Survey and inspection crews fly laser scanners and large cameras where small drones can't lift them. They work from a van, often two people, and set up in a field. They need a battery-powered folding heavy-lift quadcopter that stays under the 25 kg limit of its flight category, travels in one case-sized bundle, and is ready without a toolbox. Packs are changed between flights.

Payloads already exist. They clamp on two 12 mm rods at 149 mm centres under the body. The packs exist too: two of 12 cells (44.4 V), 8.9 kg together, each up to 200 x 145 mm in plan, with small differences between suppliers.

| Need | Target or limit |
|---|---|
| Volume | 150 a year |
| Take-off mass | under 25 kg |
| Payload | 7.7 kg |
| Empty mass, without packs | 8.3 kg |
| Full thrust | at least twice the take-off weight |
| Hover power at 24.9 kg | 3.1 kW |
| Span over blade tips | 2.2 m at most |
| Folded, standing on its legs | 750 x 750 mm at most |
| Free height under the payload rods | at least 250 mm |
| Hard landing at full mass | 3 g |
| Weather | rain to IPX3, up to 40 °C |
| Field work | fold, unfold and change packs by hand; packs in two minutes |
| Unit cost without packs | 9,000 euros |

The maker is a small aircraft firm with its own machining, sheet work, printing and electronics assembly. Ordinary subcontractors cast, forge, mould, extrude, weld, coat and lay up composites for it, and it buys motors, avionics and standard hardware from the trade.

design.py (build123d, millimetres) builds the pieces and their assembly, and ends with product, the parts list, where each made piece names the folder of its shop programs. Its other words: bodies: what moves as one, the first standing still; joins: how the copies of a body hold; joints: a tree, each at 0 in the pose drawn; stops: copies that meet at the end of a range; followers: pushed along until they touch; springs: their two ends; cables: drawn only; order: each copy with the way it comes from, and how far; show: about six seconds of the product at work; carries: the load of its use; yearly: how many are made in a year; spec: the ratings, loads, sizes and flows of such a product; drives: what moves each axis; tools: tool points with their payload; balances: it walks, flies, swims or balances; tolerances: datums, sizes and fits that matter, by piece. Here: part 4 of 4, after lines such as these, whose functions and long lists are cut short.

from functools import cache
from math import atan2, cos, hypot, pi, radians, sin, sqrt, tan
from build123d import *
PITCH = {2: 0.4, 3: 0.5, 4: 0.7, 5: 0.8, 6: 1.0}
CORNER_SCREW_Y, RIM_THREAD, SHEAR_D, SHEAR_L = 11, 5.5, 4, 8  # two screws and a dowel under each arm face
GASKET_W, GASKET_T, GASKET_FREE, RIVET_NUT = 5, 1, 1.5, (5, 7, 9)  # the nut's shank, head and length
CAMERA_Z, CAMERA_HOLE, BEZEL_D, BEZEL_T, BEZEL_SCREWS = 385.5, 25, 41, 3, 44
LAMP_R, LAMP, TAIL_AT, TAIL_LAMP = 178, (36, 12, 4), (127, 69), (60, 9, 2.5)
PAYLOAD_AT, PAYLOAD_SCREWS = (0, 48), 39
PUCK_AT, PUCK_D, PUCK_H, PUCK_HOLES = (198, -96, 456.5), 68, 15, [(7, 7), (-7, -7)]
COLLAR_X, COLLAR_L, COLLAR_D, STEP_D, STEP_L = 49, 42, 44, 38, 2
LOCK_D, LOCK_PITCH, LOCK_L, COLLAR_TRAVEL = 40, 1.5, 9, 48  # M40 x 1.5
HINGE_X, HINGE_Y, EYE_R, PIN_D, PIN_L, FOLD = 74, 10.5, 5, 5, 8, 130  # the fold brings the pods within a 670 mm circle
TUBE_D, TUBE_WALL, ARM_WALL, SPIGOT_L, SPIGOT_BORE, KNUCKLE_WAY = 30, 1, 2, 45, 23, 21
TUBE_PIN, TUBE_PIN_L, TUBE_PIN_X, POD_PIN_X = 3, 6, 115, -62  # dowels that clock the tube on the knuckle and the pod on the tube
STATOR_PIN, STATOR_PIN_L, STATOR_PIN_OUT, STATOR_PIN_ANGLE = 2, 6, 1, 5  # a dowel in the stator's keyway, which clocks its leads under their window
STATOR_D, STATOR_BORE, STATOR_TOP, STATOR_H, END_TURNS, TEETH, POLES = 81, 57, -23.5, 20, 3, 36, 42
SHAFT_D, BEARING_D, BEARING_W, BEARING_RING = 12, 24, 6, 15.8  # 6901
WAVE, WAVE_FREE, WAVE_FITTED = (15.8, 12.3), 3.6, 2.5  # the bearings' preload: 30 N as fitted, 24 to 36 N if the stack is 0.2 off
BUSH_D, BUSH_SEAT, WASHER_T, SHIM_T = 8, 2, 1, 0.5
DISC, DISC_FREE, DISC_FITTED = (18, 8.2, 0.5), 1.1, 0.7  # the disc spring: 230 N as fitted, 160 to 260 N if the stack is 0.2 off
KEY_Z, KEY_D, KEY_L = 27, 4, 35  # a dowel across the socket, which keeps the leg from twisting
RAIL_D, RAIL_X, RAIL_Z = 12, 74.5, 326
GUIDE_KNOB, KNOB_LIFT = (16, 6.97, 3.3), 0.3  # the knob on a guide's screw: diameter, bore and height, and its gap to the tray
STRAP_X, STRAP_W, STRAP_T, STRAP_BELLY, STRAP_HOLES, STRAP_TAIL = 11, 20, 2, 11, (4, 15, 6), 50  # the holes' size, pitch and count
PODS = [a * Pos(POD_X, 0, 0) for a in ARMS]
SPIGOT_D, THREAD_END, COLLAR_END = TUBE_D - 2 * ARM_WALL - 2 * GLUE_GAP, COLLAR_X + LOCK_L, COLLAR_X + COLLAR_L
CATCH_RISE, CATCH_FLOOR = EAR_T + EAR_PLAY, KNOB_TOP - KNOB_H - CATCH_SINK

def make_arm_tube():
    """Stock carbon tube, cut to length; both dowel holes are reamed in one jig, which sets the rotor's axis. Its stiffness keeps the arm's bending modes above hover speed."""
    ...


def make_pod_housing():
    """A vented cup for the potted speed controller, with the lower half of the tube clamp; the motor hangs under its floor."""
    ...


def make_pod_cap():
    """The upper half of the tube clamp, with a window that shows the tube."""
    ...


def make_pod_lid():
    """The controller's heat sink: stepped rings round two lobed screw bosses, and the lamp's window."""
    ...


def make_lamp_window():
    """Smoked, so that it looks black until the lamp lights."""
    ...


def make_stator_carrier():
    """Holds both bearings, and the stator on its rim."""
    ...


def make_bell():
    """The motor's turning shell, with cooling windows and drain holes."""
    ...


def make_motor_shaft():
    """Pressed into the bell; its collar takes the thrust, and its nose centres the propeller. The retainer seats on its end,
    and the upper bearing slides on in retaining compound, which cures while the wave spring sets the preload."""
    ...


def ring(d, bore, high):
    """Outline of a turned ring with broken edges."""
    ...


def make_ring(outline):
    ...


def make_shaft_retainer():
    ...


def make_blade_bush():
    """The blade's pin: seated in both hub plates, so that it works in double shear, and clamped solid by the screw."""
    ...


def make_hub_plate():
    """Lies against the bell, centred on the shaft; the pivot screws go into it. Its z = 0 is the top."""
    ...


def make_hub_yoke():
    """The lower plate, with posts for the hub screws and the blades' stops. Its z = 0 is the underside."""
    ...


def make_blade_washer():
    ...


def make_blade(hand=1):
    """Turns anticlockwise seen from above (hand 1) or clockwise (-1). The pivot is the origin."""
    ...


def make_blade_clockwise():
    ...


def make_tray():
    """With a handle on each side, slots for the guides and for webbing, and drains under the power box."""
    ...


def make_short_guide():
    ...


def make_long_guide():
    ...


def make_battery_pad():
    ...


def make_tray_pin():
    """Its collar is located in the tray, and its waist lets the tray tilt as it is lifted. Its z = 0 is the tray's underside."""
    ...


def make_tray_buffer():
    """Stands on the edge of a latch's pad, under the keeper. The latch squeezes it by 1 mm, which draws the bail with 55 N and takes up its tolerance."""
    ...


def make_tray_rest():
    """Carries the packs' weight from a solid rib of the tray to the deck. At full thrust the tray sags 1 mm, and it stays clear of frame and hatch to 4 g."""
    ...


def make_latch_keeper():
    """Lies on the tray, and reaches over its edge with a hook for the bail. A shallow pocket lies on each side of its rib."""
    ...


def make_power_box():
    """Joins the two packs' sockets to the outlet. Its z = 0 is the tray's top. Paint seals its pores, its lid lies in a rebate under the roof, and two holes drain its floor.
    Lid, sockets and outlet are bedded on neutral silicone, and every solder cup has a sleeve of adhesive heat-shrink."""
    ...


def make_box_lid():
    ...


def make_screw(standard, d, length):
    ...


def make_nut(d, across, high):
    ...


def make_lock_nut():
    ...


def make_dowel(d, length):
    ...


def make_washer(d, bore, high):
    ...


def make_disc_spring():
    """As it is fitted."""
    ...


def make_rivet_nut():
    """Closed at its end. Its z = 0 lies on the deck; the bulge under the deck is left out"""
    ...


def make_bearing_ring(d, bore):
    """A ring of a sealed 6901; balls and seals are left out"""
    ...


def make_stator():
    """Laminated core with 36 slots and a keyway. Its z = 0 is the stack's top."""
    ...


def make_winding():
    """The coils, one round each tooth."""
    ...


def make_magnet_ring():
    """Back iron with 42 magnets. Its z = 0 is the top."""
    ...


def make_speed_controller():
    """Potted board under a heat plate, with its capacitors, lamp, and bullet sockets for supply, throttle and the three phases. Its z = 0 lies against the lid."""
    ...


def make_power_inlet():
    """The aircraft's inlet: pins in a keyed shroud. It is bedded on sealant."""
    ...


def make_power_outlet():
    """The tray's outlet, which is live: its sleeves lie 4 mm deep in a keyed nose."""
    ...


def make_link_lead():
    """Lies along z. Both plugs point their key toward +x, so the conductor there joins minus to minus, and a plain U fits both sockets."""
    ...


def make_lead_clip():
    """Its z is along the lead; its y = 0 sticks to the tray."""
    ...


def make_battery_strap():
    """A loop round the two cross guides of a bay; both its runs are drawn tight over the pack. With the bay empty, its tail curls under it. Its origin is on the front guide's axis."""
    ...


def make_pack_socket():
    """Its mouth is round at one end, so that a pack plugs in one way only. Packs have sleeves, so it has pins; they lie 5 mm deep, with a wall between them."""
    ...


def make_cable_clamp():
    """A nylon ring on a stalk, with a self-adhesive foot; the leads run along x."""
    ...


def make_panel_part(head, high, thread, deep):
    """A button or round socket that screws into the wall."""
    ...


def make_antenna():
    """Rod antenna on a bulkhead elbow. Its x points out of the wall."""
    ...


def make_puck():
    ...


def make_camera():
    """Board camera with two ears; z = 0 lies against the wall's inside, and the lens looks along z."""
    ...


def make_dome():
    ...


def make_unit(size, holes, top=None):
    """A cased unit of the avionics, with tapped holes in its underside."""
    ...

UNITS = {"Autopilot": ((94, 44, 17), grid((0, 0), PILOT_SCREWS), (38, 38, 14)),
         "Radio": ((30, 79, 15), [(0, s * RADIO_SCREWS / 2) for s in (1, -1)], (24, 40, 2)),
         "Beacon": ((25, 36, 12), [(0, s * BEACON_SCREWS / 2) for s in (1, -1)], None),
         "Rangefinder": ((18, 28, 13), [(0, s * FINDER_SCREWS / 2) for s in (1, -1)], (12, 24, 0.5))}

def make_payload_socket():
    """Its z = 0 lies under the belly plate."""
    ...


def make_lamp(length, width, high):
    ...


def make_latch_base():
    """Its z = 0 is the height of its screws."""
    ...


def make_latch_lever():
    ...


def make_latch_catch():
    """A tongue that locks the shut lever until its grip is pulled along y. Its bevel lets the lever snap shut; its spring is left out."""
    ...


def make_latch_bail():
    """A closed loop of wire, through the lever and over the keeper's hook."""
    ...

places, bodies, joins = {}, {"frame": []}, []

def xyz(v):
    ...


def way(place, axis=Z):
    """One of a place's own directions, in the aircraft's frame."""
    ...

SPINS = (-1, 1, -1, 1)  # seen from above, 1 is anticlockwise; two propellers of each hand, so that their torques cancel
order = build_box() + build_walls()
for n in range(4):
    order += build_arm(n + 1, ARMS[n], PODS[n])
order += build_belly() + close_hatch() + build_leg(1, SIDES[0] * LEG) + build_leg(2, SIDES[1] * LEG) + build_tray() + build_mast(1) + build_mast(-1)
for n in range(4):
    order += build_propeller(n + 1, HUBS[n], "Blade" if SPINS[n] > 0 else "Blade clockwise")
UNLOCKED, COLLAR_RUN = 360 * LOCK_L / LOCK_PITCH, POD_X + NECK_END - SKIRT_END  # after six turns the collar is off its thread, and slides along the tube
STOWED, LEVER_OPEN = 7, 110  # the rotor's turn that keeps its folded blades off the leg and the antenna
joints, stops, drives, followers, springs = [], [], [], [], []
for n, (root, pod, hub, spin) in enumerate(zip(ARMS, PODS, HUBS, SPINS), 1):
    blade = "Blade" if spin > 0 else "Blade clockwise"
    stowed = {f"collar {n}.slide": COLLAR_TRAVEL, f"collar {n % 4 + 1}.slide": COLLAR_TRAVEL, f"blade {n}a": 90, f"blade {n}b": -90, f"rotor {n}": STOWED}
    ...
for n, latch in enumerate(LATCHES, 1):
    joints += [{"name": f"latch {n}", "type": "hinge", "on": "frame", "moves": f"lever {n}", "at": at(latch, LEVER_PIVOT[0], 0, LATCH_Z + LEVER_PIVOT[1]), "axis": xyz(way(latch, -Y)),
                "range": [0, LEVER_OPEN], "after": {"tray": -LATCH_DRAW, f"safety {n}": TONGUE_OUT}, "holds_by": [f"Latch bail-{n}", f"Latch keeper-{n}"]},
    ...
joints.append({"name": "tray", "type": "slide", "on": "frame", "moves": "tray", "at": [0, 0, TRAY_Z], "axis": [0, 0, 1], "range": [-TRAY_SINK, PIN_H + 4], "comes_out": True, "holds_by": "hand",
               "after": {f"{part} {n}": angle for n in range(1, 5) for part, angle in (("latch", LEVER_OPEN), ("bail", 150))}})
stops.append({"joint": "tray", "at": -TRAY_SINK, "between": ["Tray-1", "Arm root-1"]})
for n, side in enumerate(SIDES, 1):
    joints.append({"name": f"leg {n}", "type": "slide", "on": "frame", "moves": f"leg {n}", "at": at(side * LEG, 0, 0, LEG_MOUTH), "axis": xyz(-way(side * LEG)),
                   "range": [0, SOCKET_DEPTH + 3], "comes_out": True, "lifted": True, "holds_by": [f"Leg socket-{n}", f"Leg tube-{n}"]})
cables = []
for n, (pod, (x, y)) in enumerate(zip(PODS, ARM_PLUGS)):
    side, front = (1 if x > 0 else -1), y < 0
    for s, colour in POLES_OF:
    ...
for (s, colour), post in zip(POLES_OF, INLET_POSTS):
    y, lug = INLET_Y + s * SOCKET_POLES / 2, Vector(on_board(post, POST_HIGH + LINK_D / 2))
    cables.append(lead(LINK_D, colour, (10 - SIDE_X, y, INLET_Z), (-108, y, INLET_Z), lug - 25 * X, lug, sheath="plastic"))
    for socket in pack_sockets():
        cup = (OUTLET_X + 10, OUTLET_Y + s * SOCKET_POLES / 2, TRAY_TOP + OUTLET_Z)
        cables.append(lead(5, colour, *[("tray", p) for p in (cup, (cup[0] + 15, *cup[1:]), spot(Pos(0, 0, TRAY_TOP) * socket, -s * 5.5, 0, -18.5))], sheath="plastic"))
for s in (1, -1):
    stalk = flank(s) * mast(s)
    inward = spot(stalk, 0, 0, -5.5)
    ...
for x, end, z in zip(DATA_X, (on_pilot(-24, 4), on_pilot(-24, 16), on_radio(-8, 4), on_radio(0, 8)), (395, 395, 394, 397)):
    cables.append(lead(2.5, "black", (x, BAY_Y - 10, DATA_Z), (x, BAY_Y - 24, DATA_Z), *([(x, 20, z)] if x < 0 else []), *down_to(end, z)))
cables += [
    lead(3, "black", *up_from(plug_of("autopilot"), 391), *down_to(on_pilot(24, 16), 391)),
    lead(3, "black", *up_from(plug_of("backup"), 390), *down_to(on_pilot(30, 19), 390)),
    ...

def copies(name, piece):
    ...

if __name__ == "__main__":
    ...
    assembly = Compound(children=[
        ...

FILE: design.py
        *copies("Arm tube", make_arm_tube()),  # Arm tube
        *copies("Pod housing", make_pod_housing()),  # Pod housing
        *copies("Pod cap", make_pod_cap()),  # Pod cap
        *copies("Pod lid", make_pod_lid()),  # Pod lid
        *copies("Lamp window", make_lamp_window()),  # Lamp window
        *copies("Stator carrier", make_stator_carrier()),  # Stator carrier
        *copies("Bell", make_bell()),  # Bell
        *copies("Motor shaft", make_motor_shaft()),  # Motor shaft
        *copies("Shaft retainer", make_shaft_retainer()),  # Shaft retainer
        *copies("Hub plate", make_hub_plate()),  # Hub plate
        *copies("Hub yoke", make_hub_yoke()),  # Hub yoke
        *copies("Blade", make_blade()),  # Blade
        *copies("Blade clockwise", make_blade_clockwise()),  # Blade clockwise
        *copies("Blade bush", make_blade_bush()),  # Blade bush
        *copies("Blade washer", make_blade_washer()),  # Blade washer
        *copies("Tray", make_tray()),  # Tray
        *copies("Short guide", make_short_guide()),  # Short guide
        *copies("Long guide", make_long_guide()),  # Long guide
        *copies("Guide knob", make_ring(ring(*GUIDE_KNOB))),  # Guide knob
        *copies("Battery pad", make_battery_pad()),  # Battery pad
        *copies("Tray pin", make_tray_pin()),  # Tray pin
        *copies("Tray buffer", make_tray_buffer()),  # Tray buffer
        *copies("Tray rest", make_tray_rest()),  # Tray rest
        *copies("Latch keeper", make_latch_keeper()),  # Latch keeper
        *copies("Power box", make_power_box()),  # Power box
        *copies("Box lid", make_box_lid()),  # Box lid
        *copies("Stator", make_stator()),  # Stator
        *copies("Winding", make_winding()),  # Winding
        *copies("Battery strap", make_battery_strap()),  # Battery strap
        *copies("Magnet ring", make_magnet_ring()),  # Magnet ring
        *copies("Speed controller", make_speed_controller()),  # Speed controller
        *copies("Power inlet", make_power_inlet()),  # Power inlet
        *copies("Power outlet", make_power_outlet()),  # Power outlet
        *copies("Link lead", make_link_lead()),  # Link lead
        *copies("Lead clip", make_lead_clip()),  # Lead clip
        *copies("Pack socket", make_pack_socket()),  # Pack socket
        *copies("Payload socket", make_payload_socket()),  # Payload socket
        *copies("Antenna", make_antenna()),  # Antenna
        *copies("Camera", make_camera()),  # Camera
        *copies("Dome", make_dome()),  # Dome
        *copies("Lamp", make_lamp(*LAMP)),  # Lamp
        *copies("Tail lamp", make_lamp(*TAIL_LAMP)),  # Tail lamp
        *copies("Cable clamp", make_cable_clamp()),  # Cable clamp
        *copies("Latch base", make_latch_base()),  # Latch base
        *copies("Latch lever", make_latch_lever()),  # Latch lever
        *copies("Latch bail", make_latch_bail()),  # Latch bail
        *copies("Latch catch", make_latch_catch()),  # Latch catch
        *copies("GNSS puck", make_puck()),  # GNSS puck
        *copies("Bearing outer ring", make_bearing_ring(BEARING_D, BEARING_RING + 0.6)),  # Bearing outer ring
        *copies("Bearing inner ring", make_bearing_ring(BEARING_RING, SHAFT_D)),  # Bearing inner ring
        *copies("Stop button", make_panel_part(16, 7, 12, 14)),  # Stop button
        *copies("Data socket", make_panel_part(10, 13, 8, 10)),  # Data socket
        *copies("Hinge pin", make_dowel(PIN_D, PIN_L)),  # Hinge pin
        *copies("Leg dowel", make_dowel(KEY_D, KEY_L)),  # Leg dowel
        *copies("Shear dowel", make_dowel(SHEAR_D, SHEAR_L)),  # Shear dowel
        *copies("Tube dowel", make_dowel(TUBE_PIN, TUBE_PIN_L)),  # Tube dowel
        *copies("Stator dowel", make_dowel(STATOR_PIN, STATOR_PIN_L)),  # Stator dowel
        *copies("Wave spring", make_washer(*WAVE, WAVE_FITTED)),  # Wave spring
        *copies("Disc spring", make_disc_spring()),  # Disc spring
        *copies("Shim", make_washer(14, 8.1, SHIM_T)),  # Shim
        *copies("Rivet nut", make_rivet_nut()),  # Rivet nut
        *copies("Lock nut M3", make_lock_nut()),  # Lock nut M3
        *copies("Nut M6", make_nut(6, 10, 3)),  # Nut M6
        *copies("Autopilot", make_unit(*UNITS["Autopilot"])),  # Autopilot
        *copies("Radio", make_unit(*UNITS["Radio"])),  # Radio
        *copies("Beacon", make_unit(*UNITS["Beacon"])),  # Beacon
        *copies("Rangefinder", make_unit(*UNITS["Rangefinder"])),  # Rangefinder
        *copies("Button M3x6", make_screw("ISO7380", 3, 6)),  # Button M3x6
        *copies("Button M3x8", make_screw("ISO7380", 3, 8)),  # Button M3x8
        *copies("Button M3x10", make_screw("ISO7380", 3, 10)),  # Button M3x10
        *copies("Button M3x14", make_screw("ISO7380", 3, 14)),  # Button M3x14
        *copies("Button M4x10", make_screw("ISO7380", 4, 10)),  # Button M4x10
        *copies("Button M5x25", make_screw("ISO7380", 5, 25)),  # Button M5x25
        *copies("Cap M2x6", make_screw("ISO4762", 2, 6)),  # Cap M2x6
        *copies("Cap M3x10", make_screw("ISO4762", 3, 10)),  # Cap M3x10
        *copies("Cap M3x16", make_screw("ISO4762", 3, 16)),  # Cap M3x16
        *copies("Cap M3x30", make_screw("ISO4762", 3, 30)),  # Cap M3x30

        *copies("Cap M4x10", make_screw("ISO4762", 4, 10)),  # Cap M4x10
        *copies("Cap M4x12", make_screw("ISO4762", 4, 12)),  # Cap M4x12
        *copies("Cap M4x20", make_screw("ISO4762", 4, 20)),  # Cap M4x20
        *copies("Tapping 2.9x9.5", make_screw("TAPPING", 2.9, 9.5)),  # Tapping 2.9x9.5
    ])


def made(name, material, finish):
    return {name: {"folder": name.lower().replace(" ", "_"), "material": material, "finish": finish}}


def holes(d, points, z0, z1):
    return [{"male": False, "d": d, "pitch": PITCH[d], "from": [x, y, z0], "to": [x, y, z1]} for x, y in points]


def thread(male, d, pitch, start, end):
    return {"male": male, "d": d, "pitch": pitch, "from": start, "to": end}


ALLOY, STRONG, LAMINATE, STEEL = "aluminium 6061-T6", "aluminium 7075-T6", "phenolic laminate", "stainless steel 303"
BLACK, CARBON, DARK = "#1b1b1d anodised aluminium", "#2b2c2f plastic", "#202022 plastic"
pieces = {}
for names, material, finish in [
    (["Body frame", "Leg socket", "Leg clamp", "Tee", "Rail hanger", "Arm clamp", "Thumb nut", "Pod housing", "Pod cap", "Pod lid"], ALLOY, BLACK),
    (["Arm root", "Lock collar", "Arm knuckle", "Hub plate", "Hub yoke", "Latch keeper", "Bell"], STRONG, BLACK),
    (["Leg tube", "Skid tube", "Payload rail", "Mast", "Belly plate", "Deck", "Tray"], STRONG, "#2b2c2f anodised aluminium"),
    (["Hatch", "Box lid", "Nose plate"], LAMINATE, CARBON),
    (["Locating post", "Board spacer", "Stator carrier"], ALLOY, "aluminium"),
    (["Tray pin", "Shaft retainer"], STRONG, "aluminium"),
    (["Short guide", "Long guide"], "aluminium 6063-T6", "aluminium"),
    (["Camera bezel"], ALLOY, "#55565a anodised aluminium"),
    (["Motor shaft", "Blade bush", "Stow catch", "Catch button"], STEEL, "stainless steel"),
    (["Catch spring"], "stainless steel 304", "stainless steel"),
    (["Mast foot", "Mast foot left", "Puck seat", "Puck seat left", "Power box"], "PA12", DARK),
    (["Blade", "Blade clockwise"], "PA6-GF30", "#333436 plastic"),
    (["Hatch gasket"], "foam", "black rubber"),
    (["Root bush", "Knuckle bush", "Cable bush", "Tray buffer", "Tray rest"], "rubber EPDM", "black rubber"),
    (["Battery pad"], "rubber EPDM", "#3d3e40 rubber"),
    (["Skid sleeve"], "foam", "#3d3e40 rubber"),
    (["Skid cap", "Rail plug"], "ASA", "#38393b plastic"),
    (["Blade washer"], "PTFE", "white plastic"),
    (["Lamp window"], "acrylic", "#101012 plastic"),
    (["Power board"], "FR4", "green plastic"),
]:
    for name in names:
        pieces.update(made(name, material, finish))
pieces["Arm root"]["threads"] = [thread(True, LOCK_D, LOCK_PITCH, [THREAD_END, 0, 0], [COLLAR_X, 0, 0])]
pieces["Lock collar"]["threads"] = [thread(False, LOCK_D, LOCK_PITCH, [COLLAR_X, 0, 0], [THREAD_END, 0, 0])]
for name in places:
    kind, _, size = name.partition(" ")
    if kind in ("Cap", "Button", "Tapping"):
        pieces[name] = {"bought": {"Cap": "ISO4762", "Button": "ISO7380", "Tapping": "TAPPING"}[kind] + " " + size, "finish": "stainless steel"}
MOTOR = f"frameless outrunner motor, {STATOR_D} x {STATOR_H}, {TEETH} slots, {POLES} poles, 100 rpm/V, 48 V 2.8 kW"
LATCH = "stainless over-centre draw latch with a sprung safety catch, 40 mm, 500 N"
pieces.update({
    "Lock nut M3": {"bought": "ISO10511 M3", "finish": "stainless steel"},
    "Nut M6": {"bought": "ISO4035 M6", "finish": "stainless steel"},
    "Hinge pin": {"bought": f"hardened stainless dowel, ISO 8734, {PIN_D} x {PIN_L}", "material": "stainless steel 420", "finish": "stainless steel", "grams": 1.2},
    "Arm tube": {"bought": f"roll-wrapped carbon tube, {TUBE_D} x {TUBE_D - 2 * ARM_WALL}, high-modulus plies, 180 GPa along it", "material": "carbon laminate", "finish": CARBON, "grams": 75},
    "Battery strap": {"bought": f"polyurethane strap with a nylon prong buckle, {STRAP_W} x 640, 300 N", "material": "TPE", "finish": "black rubber", "grams": 30},
    "Stator dowel": {"bought": f"ISO2338 {STATOR_PIN}x{STATOR_PIN_L}", "finish": "stainless steel"},
    "Wave spring": {"bought": f"stainless crest-to-crest wave spring, {WAVE[0]} x {WAVE[1]}, three turns, {WAVE_FREE} high when free", "material": "stainless spring steel 301",
                    "finish": "stainless steel", "grams": 0.5},
    "Leg dowel": {"bought": f"ISO2338 {KEY_D}x{KEY_L}", "finish": "stainless steel"},
    "Shear dowel": {"bought": f"ISO2338 {SHEAR_D}x{SHEAR_L}", "finish": "stainless steel"},
    "Tube dowel": {"bought": f"ISO2338 {TUBE_PIN}x{TUBE_PIN_L}", "finish": "stainless steel"},
    "Disc spring": {"bought": f"stainless disc spring, DIN 2093, {DISC[0]} x {DISC[1]} x {DISC[2]}, {DISC_FREE} high when free", "material": "stainless spring steel 301", "finish": "stainless steel", "grams": 0.8},
    "Shim": {"bought": "shim ring, DIN 988, 8 x 14 x 0.5", "material": "stainless steel 304", "finish": "stainless steel", "grams": 0.4},
    "Rivet nut": {"bought": "closed-end blind rivet nut, M3, flat head", "material": "aluminium 5052-H32", "finish": "aluminium", "grams": 0.4,
                  "threads": holes(3, [(0, 0)], GASKET_T, GASKET_T + 1 - RIVET_NUT[2])},
    "Bearing outer ring": {"bought": "BEARING 6901"},
    "Bearing inner ring": {"bought": "BEARING 6901"},
    "Stator": {"bought": MOTOR + ": wound stator", "material": "electrical steel", "finish": "blackened steel", "grams": 218},
    "Winding": {"bought": MOTOR + ": wound stator", "material": "copper", "finish": "copper", "grams": 138},
    "Magnet ring": {"bought": MOTOR + ": magnet rotor", "material": "steel", "finish": "nickel", "grams": 116},
    "Speed controller": {"bought": "potted sensorless speed controller, 12S 52 V 80 A, with status lamp", "finish": "#1d3b2a plastic", "grams": 70},
    "Autopilot": {"bought": "modular autopilot on its carrier, with two supply inputs, 5 V 3 W", "finish": "#e0701c plastic", "grams": 75, "threads": holes(3, UNITS["Autopilot"][1], 0, 7)},
    "Radio": {"bought": "video and control radio, 2.4 GHz, 12 V 4 W", "finish": "black plastic", "grams": 68, "threads": holes(3, UNITS["Radio"][1], 0, 7)},
    "Beacon": {"bought": "sealed remote identification module with its own antenna, 5 V 0.3 W", "finish": "black plastic", "grams": 10, "threads": holes(3, UNITS["Beacon"][1], 0, 7)},
    "Rangefinder": {"bought": "laser rangefinder, 100 m, 5 V 0.5 W", "finish": "#55565a plastic", "grams": 10, "threads": holes(3, UNITS["Rangefinder"][1], 0, 7)},
    "GNSS puck": {"bought": "RTK GNSS receiver with compass, CAN, 5 V 1 W", "finish": "#2e2f32 plastic", "grams": 49,
                  "threads": holes(3, [(s * x, y) for x, y in PUCK_HOLES for s in (1, -1)], 0, 7)},
    "Camera": {"bought": "1080p board camera, 12 V 2 W", "finish": "black plastic", "grams": 22, "threads": holes(3, [(s * BEZEL_SCREWS / 2, 0) for s in (1, -1)], 0, -4)},
    "Dome": {"bought": "camera dome, 25 mm, flanged", "material": "acrylic", "finish": "clear", "grams": 1.5},
    "Antenna": {"bought": "rod antenna, 2.4 GHz, on a 50 ohm bulkhead elbow", "finish": DARK, "grams": 14, "threads": [thread(True, 6, 1, [-10, 0, 0], [0, 0, 0])]},
    "Power inlet": {"bought": "keyed two-pole panel plug, male, 60 V 150 A, 280 A peak", "finish": "#d9b310 plastic", "grams": 16},
    "Power outlet": {"bought": "keyed two-pole panel socket, female, 60 V 150 A, 280 A peak", "finish": "#d9b310 plastic", "grams": 16},
    "Link lead": {"bought": "link lead, keyed anti-spark plugs, male to female, on 6 AWG, 60 V 150 A, 280 A peak", "material": "rubber", "finish": "black rubber", "grams": 55},
    "Lead clip": {"bought": "nylon snap clip for two 6 mm leads, self-adhesive", "material": "PA6", "finish": "black plastic", "grams": 1},
    "Pack socket": {"bought": "keyed two-pole battery panel socket, 60 V 90 A, 140 A peak", "finish": "black plastic", "grams": 11},
    "Payload socket": {"bought": "sealed payload socket, 60 V 10 A, with signal pins", "finish": "black plastic", "grams": 12,
                       "threads": holes(3, [(s * PAYLOAD_SCREWS / 2, 0) for s in (1, -1)], 0, -5)},
    "Data socket": {"bought": "sealed round data socket, M8, 6 pins", "finish": "black plastic", "grams": 4, "threads": [thread(True, 8, 0.5, [0, 0, 0], [0, 0, -10])]},
    "Stop button": {"bought": "sealed push button, M12, 24 V 2 A: arms and stops the motors", "finish": "#1486a8 plastic", "grams": 8, "threads": [thread(True, 12, 0.75, [0, 0, 0], [0, 0, -14])]},
    "Lamp": {"bought": "LED position lamp, 12 V 1 W, self-adhesive", "finish": "#c9cde0 plastic", "grams": 4},
    "Tail lamp": {"bought": "sealed LED strip, 12 V 0.5 W, self-adhesive", "finish": "#7c8098 plastic", "grams": 2},
    "Cable clamp": {"bought": "nylon standoff cable clamp with its tie, to 10 mm, self-adhesive", "material": "PA6", "finish": "white plastic", "grams": 0.7},
    "Guide knob": {"bought": f"press-on knurled knob for an M4 socket head, {GUIDE_KNOB[0]} x {GUIDE_KNOB[2]}", "material": "PA6", "finish": "black plastic", "grams": 0.7},
    "Latch base": {"bought": LATCH, "material": "stainless steel 304", "finish": "stainless steel", "grams": 11},
    "Latch lever": {"bought": LATCH, "material": "stainless steel 304", "finish": "stainless steel", "grams": 8},
    "Latch bail": {"bought": LATCH, "material": "stainless steel 304", "finish": "stainless steel", "grams": 4},
    "Latch catch": {"bought": LATCH, "material": "stainless steel 304", "finish": "stainless steel", "grams": 2},
})


def each(joint, value):
    return {joint.format(n): value for n in range(1, 5)}


product = {
    "name": "Folding heavy-lift quadcopter",
    "yearly": 150,
    "pieces": pieces,
    "bodies": bodies,
    "joins": joins,
    "joints": joints,
    "stops": stops,
    "followers": followers,
    "springs": springs,
    "drives": drives,
    "cables": cables,
    "order": order,
    # The eight dowel holes are reamed through plate and frame while they are screwed together; the plate's are then opened to a slip fit, and the two stay a numbered pair.
    "tolerances": {"together": [["Belly plate", "Body frame"]]},
    "balances": True,
    "tools": [{"on": "Payload rail-1", "at": [0, 0, RAIL_Z], "payload_kg": 7.7}],
    "carries": [{"on": ["Payload rail-1", "Payload rail-2"], "newtons": 76}, {"on": [f"Battery pad-{n}" for n in range(1, 5)], "newtons": 87}],
    "show": [{"move": {**each("collar {}.turn", UNLOCKED), **each("collar {}.slide", LOCK_L)}, "seconds": 0.5},
             {"move": {**each("collar {}.slide", COLLAR_TRAVEL), **each("blade {}a", 90), **each("blade {}b", -90), **each("rotor {}", STOWED)}, "seconds": 0.5},
             {"move": each("fold {}", FOLD), "seconds": 1},
             {"move": each("catch {}", CATCH_RISE), "seconds": 0.2},
             {"move": each("catch {}", 0), "seconds": 0.2},
             {"move": each("fold {}", 0), "seconds": 1},
             {"move": {**each("collar {}.slide", LOCK_L), **each("blade {}a", 0), **each("blade {}b", 0), **each("rotor {}", 0)}, "seconds": 0.5},
             {"move": {**each("collar {}.turn", 0), **each("collar {}.slide", 0)}, "seconds": 0.5},
             {"move": {f"rotor {n}": 2160 * spin for n, spin in enumerate(SPINS, 1)}, "seconds": 2.5, "steady": True}],
    "spec": {"grams": 8300, "volts": 44.4, "watts": 3100, "ip": 3,
             "loads": [{"on": f"Bell-{n}", "newtons": 137, "way": xyz(way(pod))} for n, pod in enumerate(PODS, 1)]},
}
